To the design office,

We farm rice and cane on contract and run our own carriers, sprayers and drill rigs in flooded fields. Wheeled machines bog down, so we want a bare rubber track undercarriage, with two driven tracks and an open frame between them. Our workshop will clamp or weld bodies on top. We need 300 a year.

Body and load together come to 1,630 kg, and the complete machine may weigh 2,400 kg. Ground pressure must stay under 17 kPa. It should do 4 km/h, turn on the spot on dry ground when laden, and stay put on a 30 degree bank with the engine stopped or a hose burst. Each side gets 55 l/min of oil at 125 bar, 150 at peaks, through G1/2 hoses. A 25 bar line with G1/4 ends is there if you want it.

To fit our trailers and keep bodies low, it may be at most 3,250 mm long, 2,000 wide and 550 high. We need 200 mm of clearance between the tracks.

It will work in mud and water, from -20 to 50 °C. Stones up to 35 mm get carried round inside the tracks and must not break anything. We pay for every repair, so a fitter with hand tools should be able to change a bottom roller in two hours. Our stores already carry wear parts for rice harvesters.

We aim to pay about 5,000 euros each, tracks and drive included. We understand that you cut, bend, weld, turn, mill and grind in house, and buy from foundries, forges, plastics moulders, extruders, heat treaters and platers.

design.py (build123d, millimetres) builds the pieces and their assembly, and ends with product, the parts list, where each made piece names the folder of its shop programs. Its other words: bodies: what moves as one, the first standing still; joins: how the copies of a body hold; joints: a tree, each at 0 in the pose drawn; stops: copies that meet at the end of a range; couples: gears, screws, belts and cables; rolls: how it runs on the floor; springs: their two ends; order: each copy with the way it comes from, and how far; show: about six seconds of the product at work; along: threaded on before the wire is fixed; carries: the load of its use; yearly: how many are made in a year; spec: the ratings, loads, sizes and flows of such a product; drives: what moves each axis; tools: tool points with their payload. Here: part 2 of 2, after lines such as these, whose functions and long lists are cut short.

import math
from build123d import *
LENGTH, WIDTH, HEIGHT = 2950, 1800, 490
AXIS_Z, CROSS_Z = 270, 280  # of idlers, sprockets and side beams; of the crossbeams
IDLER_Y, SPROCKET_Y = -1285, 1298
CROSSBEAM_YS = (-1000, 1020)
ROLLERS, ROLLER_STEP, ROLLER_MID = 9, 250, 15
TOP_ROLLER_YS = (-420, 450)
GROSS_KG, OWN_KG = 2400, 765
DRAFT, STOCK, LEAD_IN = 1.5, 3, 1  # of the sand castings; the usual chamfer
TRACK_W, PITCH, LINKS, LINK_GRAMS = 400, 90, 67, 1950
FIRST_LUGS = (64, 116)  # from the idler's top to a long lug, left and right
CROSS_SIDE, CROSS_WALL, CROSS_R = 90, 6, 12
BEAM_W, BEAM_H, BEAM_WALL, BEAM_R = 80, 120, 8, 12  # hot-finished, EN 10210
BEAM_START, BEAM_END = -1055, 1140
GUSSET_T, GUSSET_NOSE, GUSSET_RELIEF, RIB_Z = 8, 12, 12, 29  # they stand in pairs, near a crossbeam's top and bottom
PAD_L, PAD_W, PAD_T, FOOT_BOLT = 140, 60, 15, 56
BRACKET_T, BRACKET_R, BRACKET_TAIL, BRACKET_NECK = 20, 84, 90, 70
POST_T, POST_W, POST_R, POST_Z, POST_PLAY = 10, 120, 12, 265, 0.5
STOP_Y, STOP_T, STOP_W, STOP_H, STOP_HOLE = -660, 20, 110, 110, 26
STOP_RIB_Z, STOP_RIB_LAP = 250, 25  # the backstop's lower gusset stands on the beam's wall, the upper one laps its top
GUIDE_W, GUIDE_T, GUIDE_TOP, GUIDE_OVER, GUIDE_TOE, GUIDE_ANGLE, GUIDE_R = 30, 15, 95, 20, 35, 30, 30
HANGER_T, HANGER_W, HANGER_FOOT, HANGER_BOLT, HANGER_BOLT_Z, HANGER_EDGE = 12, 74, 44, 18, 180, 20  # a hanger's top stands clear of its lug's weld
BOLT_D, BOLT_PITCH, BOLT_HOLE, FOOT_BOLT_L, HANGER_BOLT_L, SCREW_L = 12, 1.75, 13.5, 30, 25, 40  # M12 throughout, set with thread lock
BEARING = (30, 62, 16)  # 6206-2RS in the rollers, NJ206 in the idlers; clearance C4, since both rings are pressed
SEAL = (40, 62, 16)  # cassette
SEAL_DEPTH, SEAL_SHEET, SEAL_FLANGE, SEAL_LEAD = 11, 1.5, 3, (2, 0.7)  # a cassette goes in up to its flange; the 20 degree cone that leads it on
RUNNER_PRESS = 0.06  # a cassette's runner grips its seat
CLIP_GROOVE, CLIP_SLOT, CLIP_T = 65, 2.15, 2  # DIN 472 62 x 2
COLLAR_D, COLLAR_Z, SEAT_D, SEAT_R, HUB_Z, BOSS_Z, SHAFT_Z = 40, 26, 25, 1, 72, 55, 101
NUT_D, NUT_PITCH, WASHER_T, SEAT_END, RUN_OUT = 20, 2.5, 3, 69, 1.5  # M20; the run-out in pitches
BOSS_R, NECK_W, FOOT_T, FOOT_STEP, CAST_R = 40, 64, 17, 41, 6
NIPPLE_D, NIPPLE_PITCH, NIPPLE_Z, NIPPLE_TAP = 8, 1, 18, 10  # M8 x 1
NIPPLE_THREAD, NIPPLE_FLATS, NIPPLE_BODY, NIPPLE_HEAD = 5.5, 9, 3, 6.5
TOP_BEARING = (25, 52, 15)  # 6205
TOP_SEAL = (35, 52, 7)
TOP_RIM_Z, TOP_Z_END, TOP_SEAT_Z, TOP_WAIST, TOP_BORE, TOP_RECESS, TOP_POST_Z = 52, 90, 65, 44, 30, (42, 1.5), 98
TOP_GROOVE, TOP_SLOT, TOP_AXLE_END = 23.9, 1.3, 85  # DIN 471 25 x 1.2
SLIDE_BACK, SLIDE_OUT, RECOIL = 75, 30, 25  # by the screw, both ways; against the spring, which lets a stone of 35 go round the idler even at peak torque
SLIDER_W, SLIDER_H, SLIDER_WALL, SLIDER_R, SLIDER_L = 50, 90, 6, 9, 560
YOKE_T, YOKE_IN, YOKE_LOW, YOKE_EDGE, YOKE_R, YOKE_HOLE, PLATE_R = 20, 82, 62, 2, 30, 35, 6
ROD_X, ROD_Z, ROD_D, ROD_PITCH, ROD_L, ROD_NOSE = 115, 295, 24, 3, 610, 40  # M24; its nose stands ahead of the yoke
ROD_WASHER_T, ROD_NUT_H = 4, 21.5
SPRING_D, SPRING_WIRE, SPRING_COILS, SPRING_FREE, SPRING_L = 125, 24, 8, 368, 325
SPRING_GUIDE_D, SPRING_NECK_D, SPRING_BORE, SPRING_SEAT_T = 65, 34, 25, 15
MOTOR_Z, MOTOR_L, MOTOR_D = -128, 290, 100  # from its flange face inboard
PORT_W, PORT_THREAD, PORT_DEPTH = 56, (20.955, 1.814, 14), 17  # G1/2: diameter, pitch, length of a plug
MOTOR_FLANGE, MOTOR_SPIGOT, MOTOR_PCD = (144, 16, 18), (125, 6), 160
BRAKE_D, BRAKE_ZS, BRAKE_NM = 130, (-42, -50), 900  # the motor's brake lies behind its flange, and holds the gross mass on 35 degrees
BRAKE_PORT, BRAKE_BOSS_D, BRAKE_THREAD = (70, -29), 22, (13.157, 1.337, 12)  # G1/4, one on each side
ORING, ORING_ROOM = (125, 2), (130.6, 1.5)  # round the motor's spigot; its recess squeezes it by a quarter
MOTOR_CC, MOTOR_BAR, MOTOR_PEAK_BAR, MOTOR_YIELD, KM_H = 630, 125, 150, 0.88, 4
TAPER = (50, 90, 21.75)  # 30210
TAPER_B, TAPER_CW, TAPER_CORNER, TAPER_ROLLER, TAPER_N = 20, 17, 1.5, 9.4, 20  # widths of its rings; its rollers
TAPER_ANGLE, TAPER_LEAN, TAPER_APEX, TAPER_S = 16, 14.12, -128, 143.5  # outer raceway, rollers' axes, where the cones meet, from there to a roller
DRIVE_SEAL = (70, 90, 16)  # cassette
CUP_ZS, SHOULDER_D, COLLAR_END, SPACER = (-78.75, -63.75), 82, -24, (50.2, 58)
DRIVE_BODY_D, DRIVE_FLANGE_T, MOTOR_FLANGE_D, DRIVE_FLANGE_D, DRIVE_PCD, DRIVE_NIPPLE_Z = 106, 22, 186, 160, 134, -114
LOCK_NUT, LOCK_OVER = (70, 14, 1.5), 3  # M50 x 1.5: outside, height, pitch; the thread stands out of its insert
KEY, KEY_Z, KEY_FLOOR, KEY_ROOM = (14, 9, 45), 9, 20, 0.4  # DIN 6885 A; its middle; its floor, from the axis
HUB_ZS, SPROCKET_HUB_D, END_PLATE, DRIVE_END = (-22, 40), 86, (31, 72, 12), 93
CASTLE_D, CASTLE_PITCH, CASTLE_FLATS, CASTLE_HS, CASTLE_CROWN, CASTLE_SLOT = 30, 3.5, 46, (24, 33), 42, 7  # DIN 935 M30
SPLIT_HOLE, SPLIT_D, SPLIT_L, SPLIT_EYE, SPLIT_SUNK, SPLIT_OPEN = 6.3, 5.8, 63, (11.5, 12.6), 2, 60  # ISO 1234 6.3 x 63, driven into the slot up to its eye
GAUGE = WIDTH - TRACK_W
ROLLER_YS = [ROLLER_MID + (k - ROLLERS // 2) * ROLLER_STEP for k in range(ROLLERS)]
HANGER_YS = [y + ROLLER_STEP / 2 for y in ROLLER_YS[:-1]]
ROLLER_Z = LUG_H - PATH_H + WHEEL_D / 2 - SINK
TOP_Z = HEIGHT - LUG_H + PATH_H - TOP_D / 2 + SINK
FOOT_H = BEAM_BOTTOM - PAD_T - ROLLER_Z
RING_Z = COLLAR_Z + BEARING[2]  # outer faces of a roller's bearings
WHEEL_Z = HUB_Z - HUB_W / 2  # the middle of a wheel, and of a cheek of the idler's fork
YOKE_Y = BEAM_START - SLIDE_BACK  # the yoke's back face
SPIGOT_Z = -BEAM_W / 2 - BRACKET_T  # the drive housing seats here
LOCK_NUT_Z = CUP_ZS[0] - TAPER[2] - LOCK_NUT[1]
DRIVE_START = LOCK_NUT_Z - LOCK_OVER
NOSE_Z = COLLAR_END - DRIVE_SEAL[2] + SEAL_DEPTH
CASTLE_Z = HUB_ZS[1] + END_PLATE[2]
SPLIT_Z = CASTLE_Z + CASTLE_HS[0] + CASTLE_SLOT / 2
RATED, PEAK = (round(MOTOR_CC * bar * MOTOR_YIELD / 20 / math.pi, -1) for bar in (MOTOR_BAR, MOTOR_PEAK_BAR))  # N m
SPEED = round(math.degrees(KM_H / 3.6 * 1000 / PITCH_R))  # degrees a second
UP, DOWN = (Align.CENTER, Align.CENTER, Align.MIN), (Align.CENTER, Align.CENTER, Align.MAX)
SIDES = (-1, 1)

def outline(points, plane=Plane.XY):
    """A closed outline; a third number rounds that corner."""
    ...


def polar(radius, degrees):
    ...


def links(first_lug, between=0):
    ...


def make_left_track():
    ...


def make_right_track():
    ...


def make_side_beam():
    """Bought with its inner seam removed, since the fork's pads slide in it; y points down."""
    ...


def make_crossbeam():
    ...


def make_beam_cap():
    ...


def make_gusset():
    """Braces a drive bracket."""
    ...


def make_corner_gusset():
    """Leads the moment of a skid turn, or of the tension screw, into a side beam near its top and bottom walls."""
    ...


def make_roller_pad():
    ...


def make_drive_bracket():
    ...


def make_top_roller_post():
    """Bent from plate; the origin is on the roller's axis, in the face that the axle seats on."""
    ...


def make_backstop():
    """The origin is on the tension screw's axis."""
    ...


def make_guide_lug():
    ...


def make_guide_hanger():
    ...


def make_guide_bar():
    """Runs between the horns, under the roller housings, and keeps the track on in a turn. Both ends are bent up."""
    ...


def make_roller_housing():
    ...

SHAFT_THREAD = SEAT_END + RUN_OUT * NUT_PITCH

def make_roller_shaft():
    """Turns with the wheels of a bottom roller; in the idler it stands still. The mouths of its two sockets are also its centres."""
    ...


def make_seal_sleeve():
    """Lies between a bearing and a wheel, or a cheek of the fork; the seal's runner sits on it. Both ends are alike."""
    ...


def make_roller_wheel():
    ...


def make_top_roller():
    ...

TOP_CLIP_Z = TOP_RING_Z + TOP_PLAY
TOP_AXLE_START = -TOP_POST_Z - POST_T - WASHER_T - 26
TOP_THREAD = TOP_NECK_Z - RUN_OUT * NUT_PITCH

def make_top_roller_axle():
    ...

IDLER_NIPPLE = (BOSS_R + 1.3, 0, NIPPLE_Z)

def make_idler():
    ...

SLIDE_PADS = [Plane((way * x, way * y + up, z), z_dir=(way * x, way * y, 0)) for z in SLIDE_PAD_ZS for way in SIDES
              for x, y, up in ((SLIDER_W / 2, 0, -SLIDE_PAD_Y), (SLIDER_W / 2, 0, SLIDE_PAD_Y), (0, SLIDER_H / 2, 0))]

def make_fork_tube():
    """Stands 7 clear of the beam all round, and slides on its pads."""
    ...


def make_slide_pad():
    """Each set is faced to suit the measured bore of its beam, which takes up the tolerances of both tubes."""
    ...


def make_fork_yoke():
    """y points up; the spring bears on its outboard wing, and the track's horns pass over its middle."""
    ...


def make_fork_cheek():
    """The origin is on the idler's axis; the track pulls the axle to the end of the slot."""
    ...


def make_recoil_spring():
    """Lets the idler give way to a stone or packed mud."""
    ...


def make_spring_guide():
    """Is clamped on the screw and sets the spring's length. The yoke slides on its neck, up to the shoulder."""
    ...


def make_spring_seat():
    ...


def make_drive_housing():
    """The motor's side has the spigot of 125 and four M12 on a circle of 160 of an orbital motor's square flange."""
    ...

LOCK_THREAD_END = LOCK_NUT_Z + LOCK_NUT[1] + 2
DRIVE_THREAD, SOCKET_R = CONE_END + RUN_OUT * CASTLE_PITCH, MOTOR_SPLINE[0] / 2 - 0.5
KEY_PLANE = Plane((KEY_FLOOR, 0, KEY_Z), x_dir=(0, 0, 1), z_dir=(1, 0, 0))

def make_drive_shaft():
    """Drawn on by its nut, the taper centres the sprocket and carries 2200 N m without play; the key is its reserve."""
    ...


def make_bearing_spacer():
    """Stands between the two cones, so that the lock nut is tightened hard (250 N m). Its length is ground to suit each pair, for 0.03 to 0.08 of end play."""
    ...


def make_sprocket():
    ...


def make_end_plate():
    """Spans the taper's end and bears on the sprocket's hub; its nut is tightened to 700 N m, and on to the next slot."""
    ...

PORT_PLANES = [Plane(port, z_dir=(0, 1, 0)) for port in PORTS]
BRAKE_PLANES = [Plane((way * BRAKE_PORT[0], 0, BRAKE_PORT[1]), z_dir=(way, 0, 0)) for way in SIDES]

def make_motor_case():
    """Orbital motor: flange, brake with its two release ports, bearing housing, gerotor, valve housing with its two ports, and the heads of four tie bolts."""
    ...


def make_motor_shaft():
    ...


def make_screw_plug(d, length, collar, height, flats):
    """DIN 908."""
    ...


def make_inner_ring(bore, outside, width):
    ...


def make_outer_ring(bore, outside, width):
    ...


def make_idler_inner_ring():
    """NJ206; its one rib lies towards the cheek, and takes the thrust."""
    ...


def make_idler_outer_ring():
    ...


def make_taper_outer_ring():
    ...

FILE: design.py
def make_taper_inner_ring():
    half = math.radians(TAPER_ANGLE - TAPER_LEAN)  # the roller's own taper
    slope = math.tan(math.radians(TAPER_LEAN) - half)
    long = 0.68 * TAPER_B
    low, high = TAPER[2] - 0.87 * TAPER_B, TAPER[2] - 0.19 * TAPER_B  # the raceway lies between two ribs
    r_low, r_high = (low - TAPER_APEX) * slope + 0.05, (high - TAPER_APEX) * slope + 0.05
    cage = (TAPER[0] + TAPER[1]) / 4 + 0.2 * TAPER_ROLLER
    flare = 0.41 * TAPER_B * math.tan(math.radians(TAPER_LEAN))
    with BuildPart() as ring:
        with Locations((0, 0, (low + high) / 2)):
            Cone(cage - flare, cage + flare, 0.82 * TAPER_B)
            Cone(cage - flare - 0.12 * TAPER_ROLLER, cage + flare - 0.12 * TAPER_ROLLER, 0.82 * TAPER_B, mode=Mode.SUBTRACT)
        with Locations(*[Rot(0, 0, 360 * k / TAPER_N) * Pos(0, 0, TAPER_APEX) * Rot(0, TAPER_LEAN, 0) * Pos(0, 0, TAPER_S) for k in range(TAPER_N)]):
            Cone((TAPER_S - long / 2) * math.tan(half), (TAPER_S + long / 2) * math.tan(half), long)
        with BuildSketch(Plane.XZ):
            Polygon((TAPER[0] / 2, TAPER[2] - TAPER_B), (r_low + 0.12 * TAPER_ROLLER, TAPER[2] - TAPER_B), (r_low + 0.12 * TAPER_ROLLER, low), (r_low, low), (r_high, high),
                    (r_high + 0.35 * TAPER_ROLLER, high), (r_high + 0.35 * TAPER_ROLLER, TAPER[2]), (TAPER[0] / 2, TAPER[2]), align=None)
        revolve(axis=Axis.Z)
        fillet(ring.edges().filter_by(GeomType.CIRCLE).group_by(Axis.Z)[-1].sort_by(SortBy.RADIUS)[0], TAPER_CORNER)
    return ring.part


def make_lock_nut():
    """Self-locking shaft nut M50 x 1.5. Its four slots take a lock nut socket KM10, 80 across, which goes into the housing's bore of 90."""
    with BuildPart() as nut:
        Cylinder(LOCK_NUT[0] / 2, LOCK_NUT[1], align=UP)
        Hole(TAPER[0] / 2)
        with PolarLocations(LOCK_NUT[0] / 2, 4):
            Box(5, 6, 2 * LOCK_NUT[1], mode=Mode.SUBTRACT)
    return nut.part


def make_shaft_seal(shaft, outside, width):
    """DIN 3760 AS, with a dust lip; its back lies on z = 0."""
    r, room = shaft / 2, (outside - shaft) / 2
    ring = [(0.93, 0), (1, 0.1), (1, 0.9), (0.93, 1), (0.76, 1), (0.72, 0.95), (0.72, 0.28)]
    lip = [(0.3, 0.28), (0.3, 0.95), (0.23, 0.95), (0, 0.72), (0.205, 0.28), (0, 0.1), (0, 0.04), (0.22, 0)]
    with BuildPart() as seal:
        revolve(outline([*[(r + a * room, b * width) for a, b in ring], *[(r + a * width, b * width) for a, b in lip]], Plane.XZ), Axis.Z)
    return seal.part


def make_mud_seal(shaft, outside, width):
    """The case of a cassette, with its back on z = 0. One lip bears on the runner's flange and three on its sleeve; they lean outward, so old grease gets out."""
    land, r, face = shaft / 2 + SEAL_SHEET, outside / 2, SEAL_DEPTH + SEAL_SHEET
    case = [(r - 0.5, 0), (r, 1), (r, SEAL_DEPTH), (r + SEAL_FLANGE, SEAL_DEPTH), (r + SEAL_FLANGE, face)]
    end_lip = [(r - 2.5, face), (r - 1.5, width - SEAL_SHEET), (r - 2.5, width - SEAL_SHEET), (r - 4.5, SEAL_DEPTH)]
    lips = [point for z in (8, 4, 0) for point in ((land + 3, z + 2.5), (land, z + 3.5), (land, z + 3), (land + 3, z))]
    with BuildPart() as seal:
        revolve(outline([*case, *end_lip, *lips], Plane.XZ), Axis.Z)
    return seal.part


def make_mud_seal_runner(shaft, outside, width):
    """The cassette's own stainless running sleeve. Its flange covers the case, and reaches over it as a labyrinth."""
    r, rim, under = shaft / 2, outside / 2 + SEAL_FLANGE + 1, width - SEAL_SHEET
    with BuildPart() as runner:
        revolve(outline([(r - RUNNER_PRESS / 2, 0), (r + SEAL_SHEET, 0), (r + SEAL_SHEET, under), (rim, under), (rim, SEAL_DEPTH + 1), (rim + SEAL_SHEET, SEAL_DEPTH + 1),
                         (rim + SEAL_SHEET, width), (r - RUNNER_PRESS / 2, width)], Plane.XZ), Axis.Z)
    return runner.part


def make_o_ring():
    with BuildPart() as ring:
        Torus(sum(ORING) / 2, ORING[1] / 2)
    return ring.part


def make_end_cover():
    """Rubber-covered cup, pressed into the bore; its floor lies on z = 0."""
    with BuildPart() as cover:
        Cylinder(TOP_SEAL[1] / 2, TOP_SEAL[2], align=UP)
        chamfer(cover.edges().filter_by(GeomType.CIRCLE), 0.5)
        with Locations((0, 0, TOP_SEAL[2])):
            Hole(TOP_SEAL[1] / 2 - 2, TOP_SEAL[2] - 2)
    return cover.part


def make_bore_circlip():
    """DIN 472 62 x 2."""
    outer, wide, gap = CLIP_GROOVE / 2, 5.5, 8
    with BuildPart() as ring:
        with BuildSketch():
            Circle(outer)
            with Locations((0, -0.2 * wide)):
                Circle(outer - 0.8 * wide, mode=Mode.SUBTRACT)
            with Locations((-6.5, -27.5), (6.5, -27.5)):
                Circle(3.2)
                Circle(1.25, mode=Mode.SUBTRACT)
            Rectangle(gap, 2 * outer, align=(Align.CENTER, Align.MAX), mode=Mode.SUBTRACT)
        extrude(amount=CLIP_T)
    return ring.part


def make_shaft_circlip():
    """DIN 471 25 x 1.2."""
    inner, wide, gap = TOP_GROOVE / 2, 3, 4.2
    with BuildPart() as ring:
        with BuildSketch():
            with Locations((0, 0.2 * wide)):
                Circle(inner + 0.8 * wide)
            with Locations((-4.1, -13.6), (4.1, -13.6)):
                Circle(2.2)
                Circle(1, mode=Mode.SUBTRACT)
            Circle(inner, mode=Mode.SUBTRACT)
            Rectangle(gap, 2 * inner, align=(Align.CENTER, Align.MAX), mode=Mode.SUBTRACT)
        extrude(amount=1.2)
    return ring.part


def make_grease_nipple():
    """DIN 71412 A."""
    head = [(0, 0), (3, 0), (2.45, 1.4), (2.45, 2.8), (NIPPLE_HEAD / 2, 3.8), (NIPPLE_HEAD / 2, 4.9), (1.6, 7.5), (0, 7.5)]
    with BuildPart() as nipple:
        Cylinder(NIPPLE_D / 2, NIPPLE_THREAD, align=DOWN)
        chamfer(nipple.edges().group_by(Axis.Z)[0], 0.6)
        with BuildSketch():
            RegularPolygon(NIPPLE_FLATS / 2, 6, major_radius=False, rotation=30)
        extrude(amount=NIPPLE_BODY)
        revolve(outline([(r, NIPPLE_BODY + z) for r, z in head], Plane.XZ), Axis.Z)
        with Locations((0, 0, NIPPLE_BODY)):
            Cylinder(1.25, NIPPLE_THREAD + NIPPLE_BODY, align=DOWN, mode=Mode.SUBTRACT)
    return nipple.part


def make_tension_screw():
    """Threaded rod, class 8.8."""
    with BuildPart() as screw:
        Cylinder(ROD_D / 2, ROD_L, align=DOWN)
        chamfer(screw.edges().group_by(Axis.Z)[0], 0.6)
    return screw.part


def make_sprocket_key():
    with BuildPart() as key:
        with BuildSketch():
            SlotOverall(KEY[2], KEY[0])
        extrude(amount=KEY[1])
        chamfer(key.edges().filter_by(Plane.XY), 0.5)
    return key.part


def make_split_pin():
    """The eye's foot lies on z = 0; the legs pass the nut's crown, and are bent round the edges of its slot."""
    gap, turn, straight = 0.06, math.radians(SPLIT_OPEN), CASTLE_CROWN - SPLIT_SUNK - SPLIT_D / 3
    r, h = (SPLIT_EYE[0] - SPLIT_D) / 2 + gap, SPLIT_EYE[1] - SPLIT_EYE[0] / 2  # the inside of the eye, and its centre
    foot_r = (h * h + gap * gap - r * r) / (2 * (r - gap))
    x, z = (foot_r + gap) * r / (foot_r + r), foot_r * h / (foot_r + r)
    with BuildPart() as pin:
        for side in SIDES:
            with BuildSketch() as wire:
                Circle(SPLIT_D / 2)
                with Locations((side * (gap - SPLIT_D), 0)):
                    Rectangle(2 * SPLIT_D, 2 * SPLIT_D, mode=Mode.SUBTRACT)
            with BuildLine(Plane.XZ) as leg:
                Line((side * gap, 0), (side * gap, -straight))
                bent = side * (gap + SPLIT_D * (1 - math.cos(turn))), -straight - SPLIT_D * math.sin(turn)
                TangentArc((side * gap, -straight), bent, tangent=(0, -1))
                PolarLine(bent, SPLIT_L - straight - SPLIT_D * turn, side * SPLIT_OPEN - 90)
            sweep(wire.sketch, path=leg.line)
        with BuildLine(Plane.XZ) as eye:
            foot = TangentArc((-gap, 0), (-x, z), tangent=(0, 1))
            crown = TangentArc((-x, z), (x, z), tangent=foot % 1)
            TangentArc((x, z), (gap, 0), tangent=crown % 1)
        sweep(wire.sketch, path=eye.line)
    return pin.part


def hexagon(flats, height):
    """A nut's or head's hexagon, with its corners broken."""
    with BuildPart() as part:
        with BuildSketch():
            RegularPolygon(flats / 2, 6, major_radius=False)
        extrude(amount=height)
        revolve(outline([(0, 0), (flats / 2, 0), (0.6 * flats, 0.08 * flats), (0.6 * flats, height - 0.08 * flats), (flats / 2, height), (0, height)], Plane.XZ),
                Axis.Z, mode=Mode.INTERSECT)
    return part.part


def make_nut(d, height, with_insert=None):
    with BuildPart() as nut:
        add(hexagon(1.5 * d, height))
        if with_insert:
            with Locations((0, 0, height)):
                Cone(0.7 * d, 0.6 * d, with_insert - height, align=UP)
        Hole(d / 2)
    return nut.part


def make_castle_nut():
    with BuildPart() as nut:
        add(hexagon(CASTLE_FLATS, CASTLE_HS[0]))
        Cylinder(CASTLE_CROWN / 2, CASTLE_HS[1], align=UP)
        Hole(CASTLE_D / 2)
        with Locations((0, 0, CASTLE_HS[0])):
            with PolarLocations(0, 3, angular_range=180):
                Box(CASTLE_FLATS, CASTLE_SLOT, CASTLE_HS[1], align=UP, mode=Mode.SUBTRACT)
    return nut.part


def make_washer(bore, outside, thickness):
    with BuildPart() as washer:
        Cylinder(outside / 2, thickness, align=UP)
        Hole(bore / 2)
    return washer.part


def make_flange_bolt(length):
    """DIN 6921 M12."""
    with BuildPart() as bolt:
        add(hexagon(16, 11.5))
        revolve(outline([(0, -length), (BOLT_D / 2 - 1.2, -length), (BOLT_D / 2, BOLT_PITCH - length), (BOLT_D / 2, 0), (13.3, 0), (13.3, 1.8), (7.9, 4.2), (0, 4.2)], Plane.XZ), Axis.Z)
    return bolt.part


def make_cap_screw():
    """ISO 4762 M12 x 40."""
    with BuildPart() as screw:
        revolve(outline([(0, -SCREW_L), (BOLT_D / 2 - 0.6, -SCREW_L), (BOLT_D / 2, 0.6 - SCREW_L), (BOLT_D / 2, 0), (9, 0), (9, 10.8), (7.9, 12), (0, 12)], Plane.XZ), Axis.Z)
        with BuildSketch(Plane.XY.offset(12)):
            RegularPolygon(5, 6, major_radius=False)
        extrude(amount=-6.6, mode=Mode.SUBTRACT)
    return screw.part


# ================================================================ Places
def across(side, y, z):
    """On a track's middle plane, with z pointing outboard and y up."""
    return Plane((side * GAUGE / 2, y, z), x_dir=(0, side, 0), z_dir=(side, 0, 0)).location


def upright(side, out, y, z):
    """For plates that stand along a track, out from its middle: x along the track, y up."""
    return Plane((side * (GAUGE / 2 + out), y, z), x_dir=(0, 1, 0), z_dir=(1, 0, 0)).location


def along(side, out, y, z=AXIS_Z):
    """On a line along a side beam, with z pointing to the sprocket and x outboard."""
    return Plane((side * (GAUGE / 2 + out), y, z), x_dir=(side, 0, 0), z_dir=(0, 1, 0)).location


def on_rod(side, y):
    return along(side, ROD_X, y, ROD_Z)


def level(side, out, y, z, outward, way):
    """For a gusset that lies flat: x points outboard or inboard, y to the sprocket or the idler."""
    return Plane((side * (GAUGE / 2 + out), y, z), x_dir=(side * outward, 0, 0), z_dir=(0, 0, side * outward * way)).location


def corner(side, out, y, way):
    """For the pair of gussets between a crossbeam's face and a face along the track."""
    return [level(side, out, y + way * CROSS_SIDE / 2, CROSS_Z + up * RIB_Z, -1, way) for up in SIDES]


def ends(places, z):
    """Both ends of each hub, inboard first: z from the middle, pointing out of the hub."""
    return [place * turn * Pos(0, 0, z) for place in places for turn in (FLIP, Pos())]


def each(places, *steps):
    return [place * step for place in places for step in steps]


def bolt_circle(diameter, z):
    return [Pos(*polar(diameter / 2, 45 + 90 * k), z) for k in range(4)]


FLIP = Rot(0, 180, 0)
FLAT_X, FLAT_Y = Rot(0, 90, 0), Rot(-90, 0, 0)  # z along x, z along y
ROLLER_AT = [across(side, y, ROLLER_Z) for side in SIDES for y in ROLLER_YS]
TOP_AT = [across(side, y, TOP_Z) for side in SIDES for y in TOP_ROLLER_YS]
IDLER_AT = [across(side, IDLER_Y, AXIS_Z) for side in SIDES]
DRIVE_AT = [across(side, SPROCKET_Y, AXIS_Z) for side in SIDES]
HANGER_AT = [across(side, y, HANGER_BOLT_Z) for side in SIDES for y in HANGER_YS]
TRACK_AT = [Pos(side * GAUGE / 2, 0, 0) for side in SIDES]
HUB_AT = ROLLER_AT + IDLER_AT
STOP_AT = [on_rod(side, STOP_Y + STOP_T / 2) for side in SIDES]
STOP_RIBS = [(BEAM_W / 2, STOP_RIB_Z), (BEAM_W / 2 - STOP_RIB_LAP, AXIS_Z + (BEAM_H + GUSSET_T) / 2)]
SLIDER_AT = [along(side, 0, YOKE_Y) for side in SIDES]
SPRING_AT = [on_rod(side, YOKE_Y) for side in SIDES]
MOTOR_AT = each(DRIVE_AT, Pos(0, 0, MOTOR_Z))
HOUSING_AT = [place * Rot(0, 0, 90 * side) for side, place in zip(SIDES, DRIVE_AT)]  # with the nipple towards the idler
TAPER_AT = each(DRIVE_AT, Pos(0, 0, CUP_ZS[0]) * FLIP, Pos(0, 0, CUP_ZS[1]))
CORE_AT = [links(first_lug) for first_lug in FIRST_LUGS]
# Each sprocket stands with a gullet round the hindmost core of its track
LAST_CORES = [max((place.position for place in places), key=lambda p: p.Y) for places in CORE_AT]
GEAR_AT = [place * Rot(0, 0, math.degrees(math.atan2(core.Z - AXIS_Z, side * (core.Y - SPROCKET_Y)))) for side, place, core in zip(SIDES, DRIVE_AT, LAST_CORES)]

if __name__ == "__main__":
    left_track, right_track = make_left_track(), make_right_track()
    side_beam, crossbeam, cap, pad = make_side_beam(), make_crossbeam(), make_beam_cap(), make_roller_pad()
    bracket, post, backstop, gusset, corner_gusset = make_drive_bracket(), make_top_roller_post(), make_backstop(), make_gusset(), make_corner_gusset()
    guide_lug, hanger, guide_bar = make_guide_lug(), make_guide_hanger(), make_guide_bar()
    housing, shaft, wheel = make_roller_housing(), make_roller_shaft(), make_roller_wheel()
    top_roller, top_axle, idler, sleeve = make_top_roller(), make_top_roller_axle(), make_idler(), make_seal_sleeve()
    fork_tube, yoke, cheek, slide_pad = make_fork_tube(), make_fork_yoke(), make_fork_cheek(), make_slide_pad()
    tension_screw, spring, spring_guide, spring_seat = make_tension_screw(), make_recoil_spring(), make_spring_guide(), make_spring_seat()
    drive_housing, drive_shaft, sprocket, end_plate = make_drive_housing(), make_drive_shaft(), make_sprocket(), make_end_plate()
    motor_case, motor_shaft, o_ring = make_motor_case(), make_motor_shaft(), make_o_ring()
    plug, brake_plug = make_screw_plug(*PORT_THREAD[::2], 26, 4, 10), make_screw_plug(*BRAKE_THREAD[::2], 18, 3, 6)
    inner, outer, top_inner, top_outer = make_inner_ring(*BEARING), make_outer_ring(*BEARING), make_inner_ring(*TOP_BEARING), make_outer_ring(*TOP_BEARING)
    idler_inner, idler_outer = make_idler_inner_ring(), make_idler_outer_ring()
    cup, cone, spacer, lock_nut = make_taper_outer_ring(), make_taper_inner_ring(), make_bearing_spacer(), make_lock_nut()
    seal, runner, drive_seal, drive_runner = make_mud_seal(*SEAL), make_mud_seal_runner(*SEAL), make_mud_seal(*DRIVE_SEAL), make_mud_seal_runner(*DRIVE_SEAL)
    top_seal, cover = make_shaft_seal(*TOP_SEAL), make_end_cover()
    bore_clip, shaft_clip, nipple, key, split_pin = make_bore_circlip(), make_shaft_circlip(), make_grease_nipple(), make_sprocket_key(), make_split_pin()
    axle_nut, tension_nut, spring_nut, sprocket_nut = make_nut(NUT_D, 18, 24), make_nut(ROD_D, ROD_NUT_H), make_nut(ROD_D, ROD_NUT_H, 28.7), make_castle_nut()
    axle_washer, tension_washer = make_washer(21, 37, WASHER_T), make_washer(25, 44, ROD_WASHER_T)
    foot_bolt, hanger_bolt, screw = make_flange_bolt(FOOT_BOLT_L), make_flange_bolt(HANGER_BOLT_L), make_cap_screw()
    post_back = -TOP_POST_Z - POST_T

    assembly = Compound(children=[
        *[place * along(1, -GAUGE / 2, BEAM_START) * side_beam for place in TRACK_AT],  # Side beam
        *[Plane((0, y, CROSS_Z), x_dir=(0, 1, 0), z_dir=(1, 0, 0)).location * crossbeam for y in CROSSBEAM_YS],  # Crossbeam
        *[along(side, 0, BEAM_END) * cap for side in SIDES],  # Beam cap
        *[upright(side, SPIGOT_Z + BRACKET_T / 2, SPROCKET_Y, AXIS_Z) * bracket for side in SIDES],  # Drive bracket
        *[place * corner_gusset for side in SIDES for y, way in zip(CROSSBEAM_YS, (1, -1)) for place in corner(side, -BEAM_W / 2, y, way)],  # Corner gusset
        *[level(side, out, STOP_Y + STOP_T, z, 1, 1) * corner_gusset for side in SIDES for out, z in STOP_RIBS],  # Corner gusset
        *[place * gusset for side in SIDES for place in corner(side, SPIGOT_Z, CROSSBEAM_YS[1], 1)],  # Gusset
        *[place * pad for place in each(ROLLER_AT, Pos(0, FOOT_H, 0) * FLAT_Y)],  # Roller pad
        *[place * post for place in each(TOP_AT, Pos(0, 0, -TOP_POST_Z))],  # Top roller post
        *[on_rod(side, STOP_Y) * backstop for side in SIDES],  # Backstop
        *[place * guide_lug for place in each(HANGER_AT, Pos(0, 0, -HANGER_T))],  # Guide lug
        *[place * hanger for place in HANGER_AT],  # Guide hanger
        *[upright(side, 0, ROLLER_MID, GUIDE_TOP - GUIDE_T / 2) * guide_bar for side in SIDES],  # Guide bar
        *[place * housing for place in ROLLER_AT],  # Roller housing
        *[place * shaft for place in HUB_AT],  # Roller shaft
        *[place * wheel for place in ends(ROLLER_AT, WHEEL_Z)],  # Roller wheel
        *[place * inner for place in ends(ROLLER_AT, COLLAR_Z)],  # Roller bearing inner ring
        *[place * outer for place in ends(ROLLER_AT, COLLAR_Z)],  # Roller bearing outer ring
        *[place * idler_inner for place in ends(IDLER_AT, COLLAR_Z)],  # Idler bearing inner ring
        *[place * idler_outer for place in ends(IDLER_AT, COLLAR_Z)],  # Idler bearing outer ring
        *[place * bore_clip for place in ends(HUB_AT, COLLAR_Z - (CLIP_SLOT + CLIP_T) / 2)],  # Bore circlip
        *[place * seal for place in ends(HUB_AT, BOSS_Z - SEAL_DEPTH)],  # Roller seal
        *[place * runner for place in ends(HUB_AT, BOSS_Z - SEAL_DEPTH)],  # Roller seal runner
        *[place * axle_washer for place in ends(HUB_AT, HUB_Z) + each(TOP_AT, Pos(0, 0, post_back) * FLIP)],  # Axle washer
        *[place * axle_nut for place in ends(HUB_AT, HUB_Z + WASHER_T) + each(TOP_AT, Pos(0, 0, post_back - WASHER_T) * FLIP)],  # Axle nut
        *[place * nipple for place in each(IDLER_AT, Pos(IDLER_NIPPLE) * FLAT_X)],  # Grease nipple
        *[place * nipple for place in each(HOUSING_AT, Pos(0, MOTOR_FLANGE_D / 2, DRIVE_NIPPLE_Z) * FLAT_Y)],  # Grease nipple
        *[place * foot_bolt for place in each(ROLLER_AT, *[Pos(way * FOOT_BOLT, FOOT_H - FOOT_T, 0) * FLAT_Y * FLIP for way in SIDES])],  # Flange bolt
        *[place * hanger_bolt for place in each(HANGER_AT, *[Pos(way * HANGER_BOLT, 0, HANGER_T / 2) for way in SIDES])],  # Hanger bolt
        *[place * top_roller for place in TOP_AT],  # Top roller
        *[place * top_axle for place in TOP_AT],  # Top roller axle
        *[place * top_inner for place in ends(TOP_AT, TOP_SEAT_Z)],  # Top bearing inner ring
        *[place * top_outer for place in ends(TOP_AT, TOP_SEAT_Z)],  # Top bearing outer ring
        *[place * top_seal for place in each(TOP_AT, Pos(0, 0, LEAD_IN - TOP_Z_END))],  # Top roller seal
        *[place * shaft_clip for place in each(TOP_AT, Pos(0, 0, TOP_CLIP_Z))],  # Shaft circlip
        *[place * cover for place in each(TOP_AT, Pos(0, 0, TOP_Z_END - LEAD_IN / 2) * FLIP)],  # End cover
        *[place * idler for place in IDLER_AT],  # Idler
        *[place * sleeve for place in ends(HUB_AT, RING_Z)],  # Seal sleeve
        *[place * fork_tube for place in SLIDER_AT],  # Fork tube
        *[place * slide_pad for place in each(SLIDER_AT, *[plane.location for plane in SLIDE_PADS])],  # Slide pad
        *[along(side, 0, YOKE_Y - YOKE_T / 2) * Rot(90 + 90 * side, 0, 0) * yoke for side in SIDES],  # Fork yoke
        *[upright(side, way * WHEEL_Z, IDLER_Y, AXIS_Z) * cheek for side in SIDES for way in SIDES],  # Fork cheek
        *[place * tension_screw for place in each(SPRING_AT, Pos(0, 0, ROD_L - ROD_NOSE - YOKE_T))],  # Tension screw
        *[place * spring for place in SPRING_AT],  # Recoil spring
        *[place * spring_guide for place in SPRING_AT],  # Spring guide
        *[place * spring_seat for place in each(SPRING_AT, Pos(0, 0, SPRING_L))],  # Spring seat
        *[place * spring_nut for place in each(SPRING_AT, FLIP * Pos(0, 0, YOKE_T + ROD_WASHER_T))],  # Spring nut
        *[place * tension_washer for place in ends(STOP_AT, STOP_T / 2) + each(SPRING_AT, FLIP * Pos(0, 0, YOKE_T))],  # Tension washer
        *[place * tension_nut for place in ends(STOP_AT, STOP_T / 2 + ROD_WASHER_T) + each(SPRING_AT, Pos(0, 0, SPRING_L + SPRING_SEAT_T))],  # Tension nut
        *[place * drive_housing for place in HOUSING_AT],  # Drive housing
        *[place * drive_shaft for place in GEAR_AT],  # Drive shaft
        *[place * cup for place in TAPER_AT],  # Taper bearing outer ring
        *[place * cone for place in TAPER_AT],  # Taper bearing inner ring
        *[place * spacer for place in each(GEAR_AT, Pos(0, 0, CUP_ZS[0] - TAPER[2] + TAPER_B))],  # Bearing spacer
        *[place * lock_nut for place in each(GEAR_AT, Pos(0, 0, LOCK_NUT_Z))],  # Bearing lock nut
        *[place * drive_seal for place in each(DRIVE_AT, Pos(0, 0, NOSE_Z - SEAL_DEPTH))],  # Drive seal
        *[place * drive_runner for place in each(GEAR_AT, Pos(0, 0, NOSE_Z - SEAL_DEPTH))],  # Drive seal runner
        *[place * key for place in each(GEAR_AT, KEY_PLANE.location)],  # Sprocket key
        *[place * sprocket for place in GEAR_AT],  # Sprocket
        *[place * end_plate for place in each(GEAR_AT, Pos(0, 0, HUB_ZS[1]))],  # End plate
        *[place * sprocket_nut for place in each(GEAR_AT, Pos(0, 0, CASTLE_Z))],  # Sprocket nut
        *[place * split_pin for place in each(GEAR_AT, Plane((CASTLE_CROWN / 2 - SPLIT_SUNK, 0, SPLIT_Z), x_dir=(0, 1, 0), z_dir=(1, 0, 0)).location)],  # Split pin
        *[place * o_ring for place in each(MOTOR_AT, Pos(0, 0, ORING_ROOM[1] / 2))],  # Motor O-ring
        *[place * motor_case for place in MOTOR_AT],  # Hydraulic motor case
        *[place * motor_shaft for place in each(GEAR_AT, Pos(0, 0, MOTOR_Z))],  # Hydraulic motor shaft
        *[place * plug for place in each(MOTOR_AT, *[plane.location for plane in PORT_PLANES])],  # Port plug
        *[place * brake_plug for place in each(MOTOR_AT, *[plane.location for plane in BRAKE_PLANES])],  # Brake plug
        *[place * screw for place in each(DRIVE_AT, *bolt_circle(DRIVE_PCD, -BEAM_W / 2))],  # Cap screw
        *[place * FLIP * screw for place in each(MOTOR_AT, *bolt_circle(MOTOR_PCD, -MOTOR_FLANGE[1]))],  # Cap screw
        TRACK_AT[0] * left_track,  # Left track-1
        TRACK_AT[1] * right_track,  # Right track-1
    ])


# ================================================================ Product
def made(name, material, finish, *threads):
    return name, {"folder": name.lower().replace(" ", "_"), "material": material, "finish": finish, **({"threads": list(threads)} if threads else {})}


def bought(name, what, material, finish, grams, *threads, **more):
    return name, {"bought": what, "material": material, "finish": finish, "grams": grams, **({"threads": list(threads)} if threads else {}), **more}


def thread(male, d, pitch, start, end):
    return {"male": male, "d": d, "pitch": pitch, "from": start, "to": end}


def copies(name, unit, count=1, after=0):
    """The copies of a piece that belong to one unit (counted from 0), where each unit has count of them."""
    return [f"{name}-{after + unit * count + k + 1}" for k in range(count)]


def one(name, unit, after=0):
    return copies(name, unit, 1, after)[0]


def put(what, way=None, travel=None):
    return {"put": what if isinstance(what, list) else [what], **({"from": way, "travel": travel} if way else {})}


FRAME_STEEL, BLACK, BLUE, FLAKE = "structural steel S355", "#101114 gloss paint", "#1f7fd0 paint", "black zinc flake steel"
NAMES, SIDE_OF_HUB = ("left", "right"), [side for side in SIDES for _ in ROLLER_YS] + list(SIDES)
N_ROLLERS, N_HUBS = len(ROLLER_AT), len(HUB_AT)
bodies, joins, joints, couples, stops, springs, order = {"frame": []}, [], [], [], [], [], []


def hinge(name, on, place, members, axis=(1, 0, 0), **more):
    bodies[name] = members
    joints.append({"name": name, "type": "hinge", "on": on, "moves": name, "at": list(place.position), "axis": list(axis), **more})


def hub_parts(k):
    """Names of what a roller housing or an idler holds, each inboard and outboard."""
    kind, n = ("Roller", k) if k < N_ROLLERS else ("Idler", k - N_ROLLERS)
    return [*[copies(f"{kind} bearing {ring} ring", n, 2) for ring in ("inner", "outer")],
            *[copies(name, k, 2) for name in ("Bore circlip", "Roller seal", "Roller seal runner", "Seal sleeve", "Axle washer", "Axle nut")]]


def hub_steps(k, hub, wheels=()):
    """Bench assembly of a bottom roller or an idler. Driver and anvil bear on both rings of a bearing, which stops on the shaft's collar and on a circlip.
    The hub is packed with grease; each seal stops on its flange."""
    inners, outers, clips, seals, runners, sleeves, washers, nuts = hub_parts(k)
    axle, ways = one("Roller shaft", k), [[way * SIDE_OF_HUB[k], 0, 0] for way in SIDES]
    joins.extend([[ring, axle, "press"] for ring in inners] + [[part, hub, "press"] for part in outers + seals] + [[clip, hub, "snap"] for clip in clips]
                 + [[*pair, "press"] for pair in zip(runners, sleeves)])
    order.append({"group": f"shaft {k + 1}", "steps": [put(axle), put([inners[0], outers[0]], ways[0], 90)]})
    steps = [put(hub), *[put(clip, way, 70) for clip, way in zip(clips, ways)], put(f"@shaft {k + 1}", ways[0], 2 * SHAFT_Z), put([inners[1], outers[1]], ways[1], 90)]
    for end, way in enumerate(ways):
        steps += [put(sleeves[end], way, 70), put([seals[end], runners[end]], way, 70),
                  *[put(wheel, way, 70) for wheel in wheels[end:end + 1]], put(washers[end], way, 40), put(nuts[end], way, 40)]
    return steps


frame_steps = []
for s, side in enumerate(SIDES):
    beam, out, inward = one("Side beam", s), [side, 0, 0], [-side, 0, 0]
    fittings = [(copies("Roller pad", s, ROLLERS), [0, 0, -1]), (copies("Guide lug", s, len(HANGER_YS)), [0, 0, -1]), (copies("Top roller post", s, 2), inward),
                (copies("Backstop", s), out), (copies("Beam cap", s), [0, 1, 0]), (copies("Drive bracket", s), inward)]
    stop_ribs, corners, ribs = copies("Corner gusset", s, 2, 8), copies("Corner gusset", s, 4), copies("Gusset", s, 2)
    fittings += [(stop_ribs[:1], out), (stop_ribs[1:], [0, 0, 1])]
    joins += [[part, beam, "weld"] for parts, _ in fittings for part in parts] + [[rib, one("Backstop", s), "weld"] for rib in stop_ribs]
    order.append({"group": f"{NAMES[s]} side frame", "steps": [put(beam), *[put(parts, way, 100) for parts, way in fittings]]})
    joins += [[f"Crossbeam-{k}", beam, "weld"] for k in (1, 2)] + [[one("Drive bracket", s), "Crossbeam-2", "weld"]]
    joins += [[gusset, other, "weld"] for k, gusset in enumerate(corners) for other in (beam, f"Crossbeam-{k // 2 + 1}")]
    joins += [[rib, other, "weld"] for rib in ribs for other in (one("Drive bracket", s), "Crossbeam-2")]
    frame_steps += [put(corners + ribs, inward, 120)]
order += [put("@left side frame"), put(["Crossbeam-1", "Crossbeam-2"], [1, 0, 0], 300), put("@right side frame", [1, 0, 0], 300), *frame_steps]

for s, side in enumerate(SIDES):
    name, out, inward, drive = NAMES[s], [side, 0, 0], [-side, 0, 0], f"{NAMES[s]} sprocket"
    track = f"{name.title()} track-1"

    def follows(joint, part):
        couples.append({"follows": joint, "drive": drive, "between": [part, one("Sprocket", s)], "belt": track})

    # Bottom rollers and the guide bar
    for n in range(ROLLERS):
        k, roller = s * ROLLERS + n, f"{name} roller {n + 1}"
        inners, _, _, _, runners, sleeves, washers, nuts = hub_parts(k)
        wheels = copies("Roller wheel", k, 2)
        hinge(roller, "frame", ROLLER_AT[k], [one("Roller shaft", k), *wheels, *inners, *runners, *sleeves, *washers, *nuts])
        follows(roller, wheels[0])
        steps = hub_steps(k, one("Roller housing", k), wheels)
        order += [{"group": roller, "steps": steps}, put(f"@{roller}", [0, 0, -1], 100), put(copies("Flange bolt", k, 2), [0, 0, -1], 100)]
    hangers = copies("Guide hanger", s, len(HANGER_YS))
    joins += [[part, one("Guide bar", s), "weld"] for part in hangers]
    order += [{"group": f"{name} guide", "steps": [put(one("Guide bar", s)), put(hangers, [0, 0, 1], 50)]}, put(f"@{name} guide", [0, 0, -1], 150),
              put(copies("Hanger bolt", s, 2 * len(HANGER_YS)), out, 120)]

    # Top rollers
    for n in range(len(TOP_ROLLER_YS)):
        k, roller = 2 * s + n, f"{name} top roller {n + 1}"
        spool, axle, lip, clip, lid = (one(part, k) for part in ("Top roller", "Top roller axle", "Top roller seal", "Shaft circlip", "End cover"))
        inners, outers = copies("Top bearing inner ring", k, 2), copies("Top bearing outer ring", k, 2)
        hinge(roller, "frame", TOP_AT[k], [spool, *outers, lip, lid])
        follows(roller, spool)
        joins += [[part, spool, "press"] for part in (*outers, lip, lid)] + [[clip, axle, "snap"]]
        order += [{"group": roller, "steps": [put(spool), put([inners[0], outers[0]], inward, 40), put([inners[1], outers[1]], out, 40), put(lip, inward, 30),
                                              put(axle, inward, 180), put(clip, out, 30), put(lid, out, 30)]},
                  put(f"@{roller}", [0, 0, 1], 100),
                  put(one("Axle washer", k, 2 * N_HUBS), inward, 40), put(one("Axle nut", k, 2 * N_HUBS), inward, 40)]

    # Drive: motor, spline, drive shaft, taper and key, sprocket, cores, cords
    case, shaft_in, ring, nut, lip, lip_runner = (one(part, s) for part in ("Drive housing", "Drive shaft", "Bearing spacer", "Bearing lock nut", "Drive seal", "Drive seal runner"))
    cups, cones = copies("Taper bearing outer ring", s, 2), copies("Taper bearing inner ring", s, 2)
    gear = [one(part, s) for part in ("Sprocket", "End plate", "Sprocket nut")]
    feather, cotter, motor = one("Sprocket key", s), one("Split pin", s), [one("Hydraulic motor case", s), one("Hydraulic motor shaft", s)]
    hinge(drive, "frame", DRIVE_AT[s], [shaft_in, *cones, ring, nut, lip_runner, feather, *gear, cotter, motor[1]])
    joins += [[part, case, "press"] for part in (*cups, lip)] + [[part, shaft_in, "press"] for part in (*cones, lip_runner, feather, gear[0])]
    radial = list(GEAR_AT[s].x_axis.direction)
    order += [{"group": f"{name} drive shaft", "steps": [put(shaft_in), put([cups[1], cones[1]], inward, 90)]},
              {"group": f"{name} drive", "steps": [put(case), put(f"@{name} drive shaft", out, 110), put(ring, inward, 80), put([cups[0], cones[0]], inward, 70), put(nut, inward, 40),
                                                   put([lip, lip_runner], out, 150), put(feather, radial, 20), put(one("Grease nipple", s, len(IDLER_AT)), [0, -1, 0], 20)]},
              put(f"@{name} drive", inward, 160), put(copies("Cap screw", s, 4), out, 60), *[put(part, out, 120) for part in gear], put(cotter, radial, SPLIT_L),
              {"group": f"{name} motor", "steps": [put(motor), put(copies("Port plug", s, 2), [0, 0, 1], 30),
                                                   *[put(part, [0, way * side, 0], 20) for part, way in zip(copies("Brake plug", s, 2), SIDES)]]},
              put(one("Motor O-ring", s), inward, 20), put(f"@{name} motor", inward, 70), put(copies("Cap screw", s, 4, 8), inward, MOTOR_L + SCREW_L)]

    # Tensioner and idler. The spring is held at its length between the yoke and its seat, and the nuts at the backstop move screw, spring and fork as one.
    k, slide, recoil, ahead, behind = N_ROLLERS + s, f"{name} tension", f"{name} recoil", [0, -1, 0], [0, 1, 0]
    inners, outers, clips, seals, runners, sleeves, washers, nuts = hub_parts(k)
    slider, plate, rod, coil, guide, seat, nose_nut, rim = (one(part, s) for part in ("Fork tube", "Fork yoke", "Tension screw", "Recoil spring", "Spring guide", "Spring seat", "Spring nut", "Idler"))
    cheeks, rod_washers, rod_nuts = (copies(part, s, 2) for part in ("Fork cheek", "Tension washer", "Tension nut"))
    pads, nose_washer, seat_nut = copies("Slide pad", s, len(SLIDE_PADS)), one("Tension washer", s, 4), one("Tension nut", s, 4)
    bodies[f"{name} screw"] = [rod, nose_nut, nose_washer, guide, coil, seat, seat_nut]
    bodies[f"{name} fork"] = [slider, plate, *cheeks, *pads, one("Roller shaft", k), *inners, *runners, *sleeves, *washers, *nuts]
    adjuster, locker, turn = f"{name} adjusting nut", f"{name} lock nut", 360 / ROD_PITCH
    # The adjusting nut turns against the backstop and drives the screw, 3 a turn; the lock nut is run back first, and run up again afterwards.
    # Outward, the taut track ends the travel; without track and lock nut, the fork pulls right out.
    joints += [{"name": slide, "type": "slide", "on": "frame", "moves": f"{name} screw", "at": list(STOP_AT[s].position), "axis": behind,
                "range": [-SLIDE_OUT, SLIDE_BACK], "after": {locker: SLIDE_OUT * turn, adjuster: -SLIDE_BACK * turn}, "holds_by": [rod_nuts[0], rod_washers[0]]},
               {"name": recoil, "type": "slide", "on": f"{name} screw", "moves": f"{name} fork", "at": list(SPRING_AT[s].position), "axis": behind, "range": [0, RECOIL]}]
    hinge(locker, f"{name} screw", STOP_AT[s], [rod_nuts[1]], behind, type="screw", pitch=ROD_PITCH, range=[0, SLIDE_OUT * turn])
    hinge(adjuster, f"{name} screw", STOP_AT[s], [rod_nuts[0]], behind, type="screw", pitch=ROD_PITCH, range=[-SLIDE_BACK * turn, 0])
    springs.append({"copy": coil, "from": [f"{name} fork", list(SPRING_AT[s].position)], "to": [f"{name} screw", list(on_rod(side, YOKE_Y + SPRING_L).position)]})
    stops += [{"joint": slide, "at": SLIDE_BACK, "between": [plate, one("Side beam", s)]},
              {"joint": recoil, "at": 0, "between": [plate, nose_washer]}, {"joint": recoil, "at": RECOIL, "between": [plate, guide]},
              *[{"joint": joint, "at": 0, "between": list(pair)} for joint, pair in zip((adjuster, locker), zip(rod_nuts, rod_washers))]]
    hinge(f"{name} idler", f"{name} fork", IDLER_AT[s], [rim, *outers, *clips, *seals, one("Grease nipple", s)])
    follows(f"{name} idler", rim)
    # The cheeks are welded half a millimetre further apart, so that the idler slips in, and its nuts draw them home
    joins += [[part, plate, "weld"] for part in (slider, *cheeks)] + [[part, slider, "press"] for part in pads]
    # The seat's nut draws the spring together, until the seat stands on the guide
    order += [{"group": f"{name} fork", "steps": [put(plate), put(slider, behind, 50), put(cheeks, ahead, 50),
                                                  *[put(part, list((SLIDER_AT[s] * plane.location).z_axis.direction), 20) for part, plane in zip(pads, SLIDE_PADS)],
                                                  put(guide, behind, 50), put(coil, behind, SPRING_FREE), put(rod, ahead, ROD_L), put(nose_washer, ahead, 50), put(nose_nut, ahead, 50),
                                                  *[put(part, behind, ROD_L) for part in (seat, seat_nut, rod_nuts[0], rod_washers[0])]]},
              put(f"@{name} fork", ahead, SLIDER_L), put(rod_washers[1], behind, 70), put(rod_nuts[1], behind, 70)]
    steps = hub_steps(k, rim)
    order += [{"group": f"{name} idler", "steps": [*steps, put(one("Grease nipple", s), [0, side, 0], 20)]}, put(f"@{name} idler", ahead, 60)]

    order += [{"put": [track], "in_place": "wound"}]


def travel(degrees):
    return {f"{name} sprocket": degrees for name in NAMES}


def tension(back):
    """Both idlers drawn back so far, as for a change of tracks."""
    return {joint: value for name in NAMES for joint, value in ((f"{name} tension", back), (f"{name} adjusting nut", -back * 360 / ROD_PITCH))}


def give(back):
    """Both idlers pushed back against their springs, as by a stone."""
    return {f"{name} recoil": back for name in NAMES}


def cassette(name, sizes, case_grams, runner_grams):
    what = "cassette mud seal {} x {} x {}, four lips, nbr, with flange and stainless runner".format(*sizes)
    return bought(name, what, "rubber", "black rubber", case_grams), bought(f"{name} runner", what, "stainless steel 304", "stainless steel", runner_grams)


MOTOR_NAME = (f"orbital hydraulic motor {MOTOR_CC} cm3, {RATED:.0f} N m at {MOTOR_BAR} bar, with spring-applied multi-disc brake {BRAKE_NM} N m, released at 25 bar, "
              "square flange, splined shaft")
TRACK_NAME = f"rubber track belt {TRACK_W} x {PITCH} x {LINKS}, harvester tread, with forged cores and steel cords"
product = {
    "name": "Rubber track undercarriage chassis",
    "yearly": 300,
    "pieces": dict([
        *[made(name, FRAME_STEEL, BLACK) for name in ("Side beam", "Crossbeam", "Beam cap", "Drive bracket", "Gusset", "Corner gusset", "Roller pad", "Backstop", "Guide lug",
                                                      "Guide hanger", "Guide bar", "Fork tube", "Fork yoke", "Fork cheek", "Spring seat")],
        made("Slide pad", "acetal (POM)", "black plastic"),
        made("Recoil spring", "spring steel", BLACK),
        made("Spring guide", FRAME_STEEL, "zinc steel"),
        made("Top roller post", "mild steel S235", BLACK),
        made("Roller housing", "ductile iron", BLACK),
        made("Roller shaft", "alloy steel 42CrMo4", FLAKE, *[thread(True, NUT_D, NUT_PITCH, [0, 0, way * SHAFT_THREAD], [0, 0, way * SHAFT_Z]) for way in SIDES]),
        made("Roller wheel", "steel C45", BLACK),
        made("Top roller", "ductile iron", BLACK),
        made("Top roller axle", "steel C45", FLAKE, thread(True, NUT_D, NUT_PITCH, [0, 0, TOP_THREAD], [0, 0, TOP_AXLE_START])),
        made("Idler", "ductile iron", BLACK),
        made("Seal sleeve", "steel C45", FLAKE),
        made("Drive housing", "ductile iron", BLUE),
        made("Drive shaft", "alloy steel 42CrMo4", FLAKE, thread(True, TAPER[0], LOCK_NUT[2], [0, 0, DRIVE_START], [0, 0, LOCK_THREAD_END]),
             thread(True, CASTLE_D, CASTLE_PITCH, [0, 0, DRIVE_THREAD], [0, 0, DRIVE_END])),
        made("Bearing spacer", "steel C45", "ground steel"),
        made("Sprocket", "alloy steel 42CrMo4", BLACK),
        made("End plate", "steel C45", FLAKE),
        *[bought(f"{name.title()} track", TRACK_NAME, "rubber NR", "black rubber", LINKS * LINK_GRAMS) for name in NAMES],
        bought("Hydraulic motor case", MOTOR_NAME, "cast iron", BLUE, 19500,
               *[thread(False, *size[:2], list(plane.origin), list(plane.origin - plane.z_dir * PORT_DEPTH))
                 for size, planes in ((PORT_THREAD, PORT_PLANES), (BRAKE_THREAD, BRAKE_PLANES)) for plane in planes]),
        bought("Hydraulic motor shaft", MOTOR_NAME, "steel", "steel", 1300),
        *[bought(name, f"screw plug DIN908 {what}", "mild steel S235", BLUE, grams, thread(True, d, pitch, [0, 0, 0], [0, 0, -length]))
          for name, what, grams, (d, pitch, length) in (("Port plug", "G1/2, steel, hexagon socket 10", 46, PORT_THREAD), ("Brake plug", "G1/4, steel, hexagon socket 6", 16, BRAKE_THREAD))],
        bought("Roller bearing inner ring", "sealed ball bearing 6206-2RS C4, 30 x 62 x 16", "bearing steel 100Cr6", "ground steel", 60),
        bought("Roller bearing outer ring", "sealed ball bearing 6206-2RS C4, 30 x 62 x 16", "bearing steel 100Cr6", "ground steel", 140),
        bought("Idler bearing inner ring", "cylindrical roller bearing NJ206 E C4, 30 x 62 x 16, C0 36 kN", "bearing steel 100Cr6", "ground steel", 55),
        bought("Idler bearing outer ring", "cylindrical roller bearing NJ206 E C4, 30 x 62 x 16, C0 36 kN", "bearing steel 100Cr6", "ground steel", 155),
        bought("Top bearing inner ring", "sealed ball bearing 6205-2RS C3, 25 x 52 x 15", "bearing steel 100Cr6", "ground steel", 40),
        bought("Top bearing outer ring", "sealed ball bearing 6205-2RS C3, 25 x 52 x 15", "bearing steel 100Cr6", "ground steel", 90),
        bought("Taper bearing outer ring", "taper roller bearing 30210, 50 x 90 x 21.75", "bearing steel 100Cr6", "ground steel", 178),
        bought("Taper bearing inner ring", "taper roller bearing 30210, 50 x 90 x 21.75", "bearing steel 100Cr6", "ground steel", 362),
        bought("Bearing lock nut", "self-locking shaft nut GUK M50x1.5", "steel", "zinc steel", 180, thread(False, TAPER[0], LOCK_NUT[2], [0, 0, 0], [0, 0, LOCK_NUT[1]])),
        *cassette("Roller seal", SEAL, 45, 50),
        bought("Top roller seal", "rotary shaft seal 35 x 52 x 7, type AS, nbr", "rubber", "black rubber", 18),
        *cassette("Drive seal", DRIVE_SEAL, 65, 80),
        bought("End cover", "sealing end cover EC 52 x 7, nbr", "rubber", "black rubber", 22),
        bought("Bore circlip", "bore circlip DIN 472 62 x 2, groove 65 x 2.15", "spring steel", "blackened spring steel", 12),
        bought("Shaft circlip", "shaft circlip DIN 471 25 x 1.2, groove 23.9 x 1.3", "spring steel", "blackened spring steel", 2),
        bought("Grease nipple", "grease nipple M8x1, DIN 71412 A, straight", "zinc steel", "zinc steel", 4, thread(True, NIPPLE_D, NIPPLE_PITCH, [0, 0, -NIPPLE_THREAD], [0, 0, 0])),
        bought("Sprocket key", "parallel key DIN6885 A {} x {} x {}, steel C45".format(*KEY), "steel C45", "bright steel", 42),
        bought("Sprocket nut", f"castle nut DIN 935 M{CASTLE_D}, class 8", "steel, class 8", "zinc steel", 264, thread(False, CASTLE_D, CASTLE_PITCH, [0, 0, 0], [0, 0, CASTLE_HS[0]])),
        bought("Split pin", f"opened split pin ISO1234 {SPLIT_HOLE} x {SPLIT_L}, zinc-plated steel", "mild steel", "zinc steel", 16, set=True),  # goes in straight, and is opened with pliers
        *[bought(name, f"hex flange bolt M12 x {length}, class 8.8, zinc plated, DIN 6921, with thread lock", "steel, class 8.8", "zinc steel", grams,
                 thread(True, BOLT_D, BOLT_PITCH, [0, 0, -3.5], [0, 0, -length])) for name, length, grams in (("Flange bolt", FOOT_BOLT_L, 50), ("Hanger bolt", HANGER_BOLT_L, 46))],
        ("Motor O-ring", {"bought": f"ORING {ORING[0]}x{ORING[1]}", "material": "rubber NBR"}),
        ("Cap screw", {"bought": f"ISO4762 M{BOLT_D}x{SCREW_L}"}),  # set with medium thread lock
        ("Axle nut", {"bought": f"ISO7040 M{NUT_D}", "finish": FLAKE}),
        ("Axle washer", {"bought": f"ISO7089 M{NUT_D}", "finish": FLAKE}),
        ("Tension nut", {"bought": f"ISO4032 M{ROD_D}"}),
        ("Tension washer", {"bought": f"ISO7089 M{ROD_D}"}),
        ("Tension screw", {"bought": f"ROD M{ROD_D}x{ROD_L}"}),
        ("Spring nut", {"bought": f"ISO7040 M{ROD_D}"}),
    ]),
    "bodies": bodies, "joins": joins, "joints": joints, "couples": couples, "stops": stops, "springs": springs, "order": order,
    # Supply: oil from the buyer's pump, 55 l/min a side at 125 bar, 150 at peak, through the two G1/2 ports of each motor, which are plugged for shipping.
    # Valves and stop button belong to that circuit. The chassis itself has no cable, board or sensor.
    "drives": [{"joint": f"{name} sprocket", "by": [one("Hydraulic motor case", s), one("Hydraulic motor shaft", s)], "rated": RATED, "peak": PEAK, "speed": SPEED, "brake": True}
               for s, name in enumerate(NAMES)],
    "tools": [{"on": f"Crossbeam-{k + 1}", "at": [0, y, CROSS_Z + CROSS_SIDE / 2], "payload_kg": (GROSS_KG - OWN_KG) // 2} for k, y in enumerate(CROSSBEAM_YS)],
    "carries": [{"on": ["Crossbeam-1", "Crossbeam-2"], "newtons": round((GROSS_KG - OWN_KG) * 9.81, -2)}],
    "rolls": {"along": [0, -1, 0], "wheels": [[f"{name} roller 1", one("Roller wheel", 2 * s * ROLLERS)] for s, name in enumerate(NAMES)], "driven_by": "left roller 1"},
    "show": [{"move": travel(720), "seconds": 2}, {"move": give(RECOIL), "seconds": 0.4}, {"move": give(0), "seconds": 0.4}, {"move": travel(0), "seconds": 2},
             {"move": tension(SLIDE_BACK), "seconds": 0.8}, {"move": tension(0), "seconds": 0.8}],
    "spec": {"size": [WIDTH, LENGTH, HEIGHT], "grams": OWN_KG * 1000, "use": "vehicle, outdoor", "celsius": [-20, 50],
             "loads": [{"joint": f"{name} sprocket", "newton_metres": PEAK} for name in NAMES], "mates": [[one("Hydraulic motor case", s), "G1/2"] for s in range(len(SIDES))]},
}
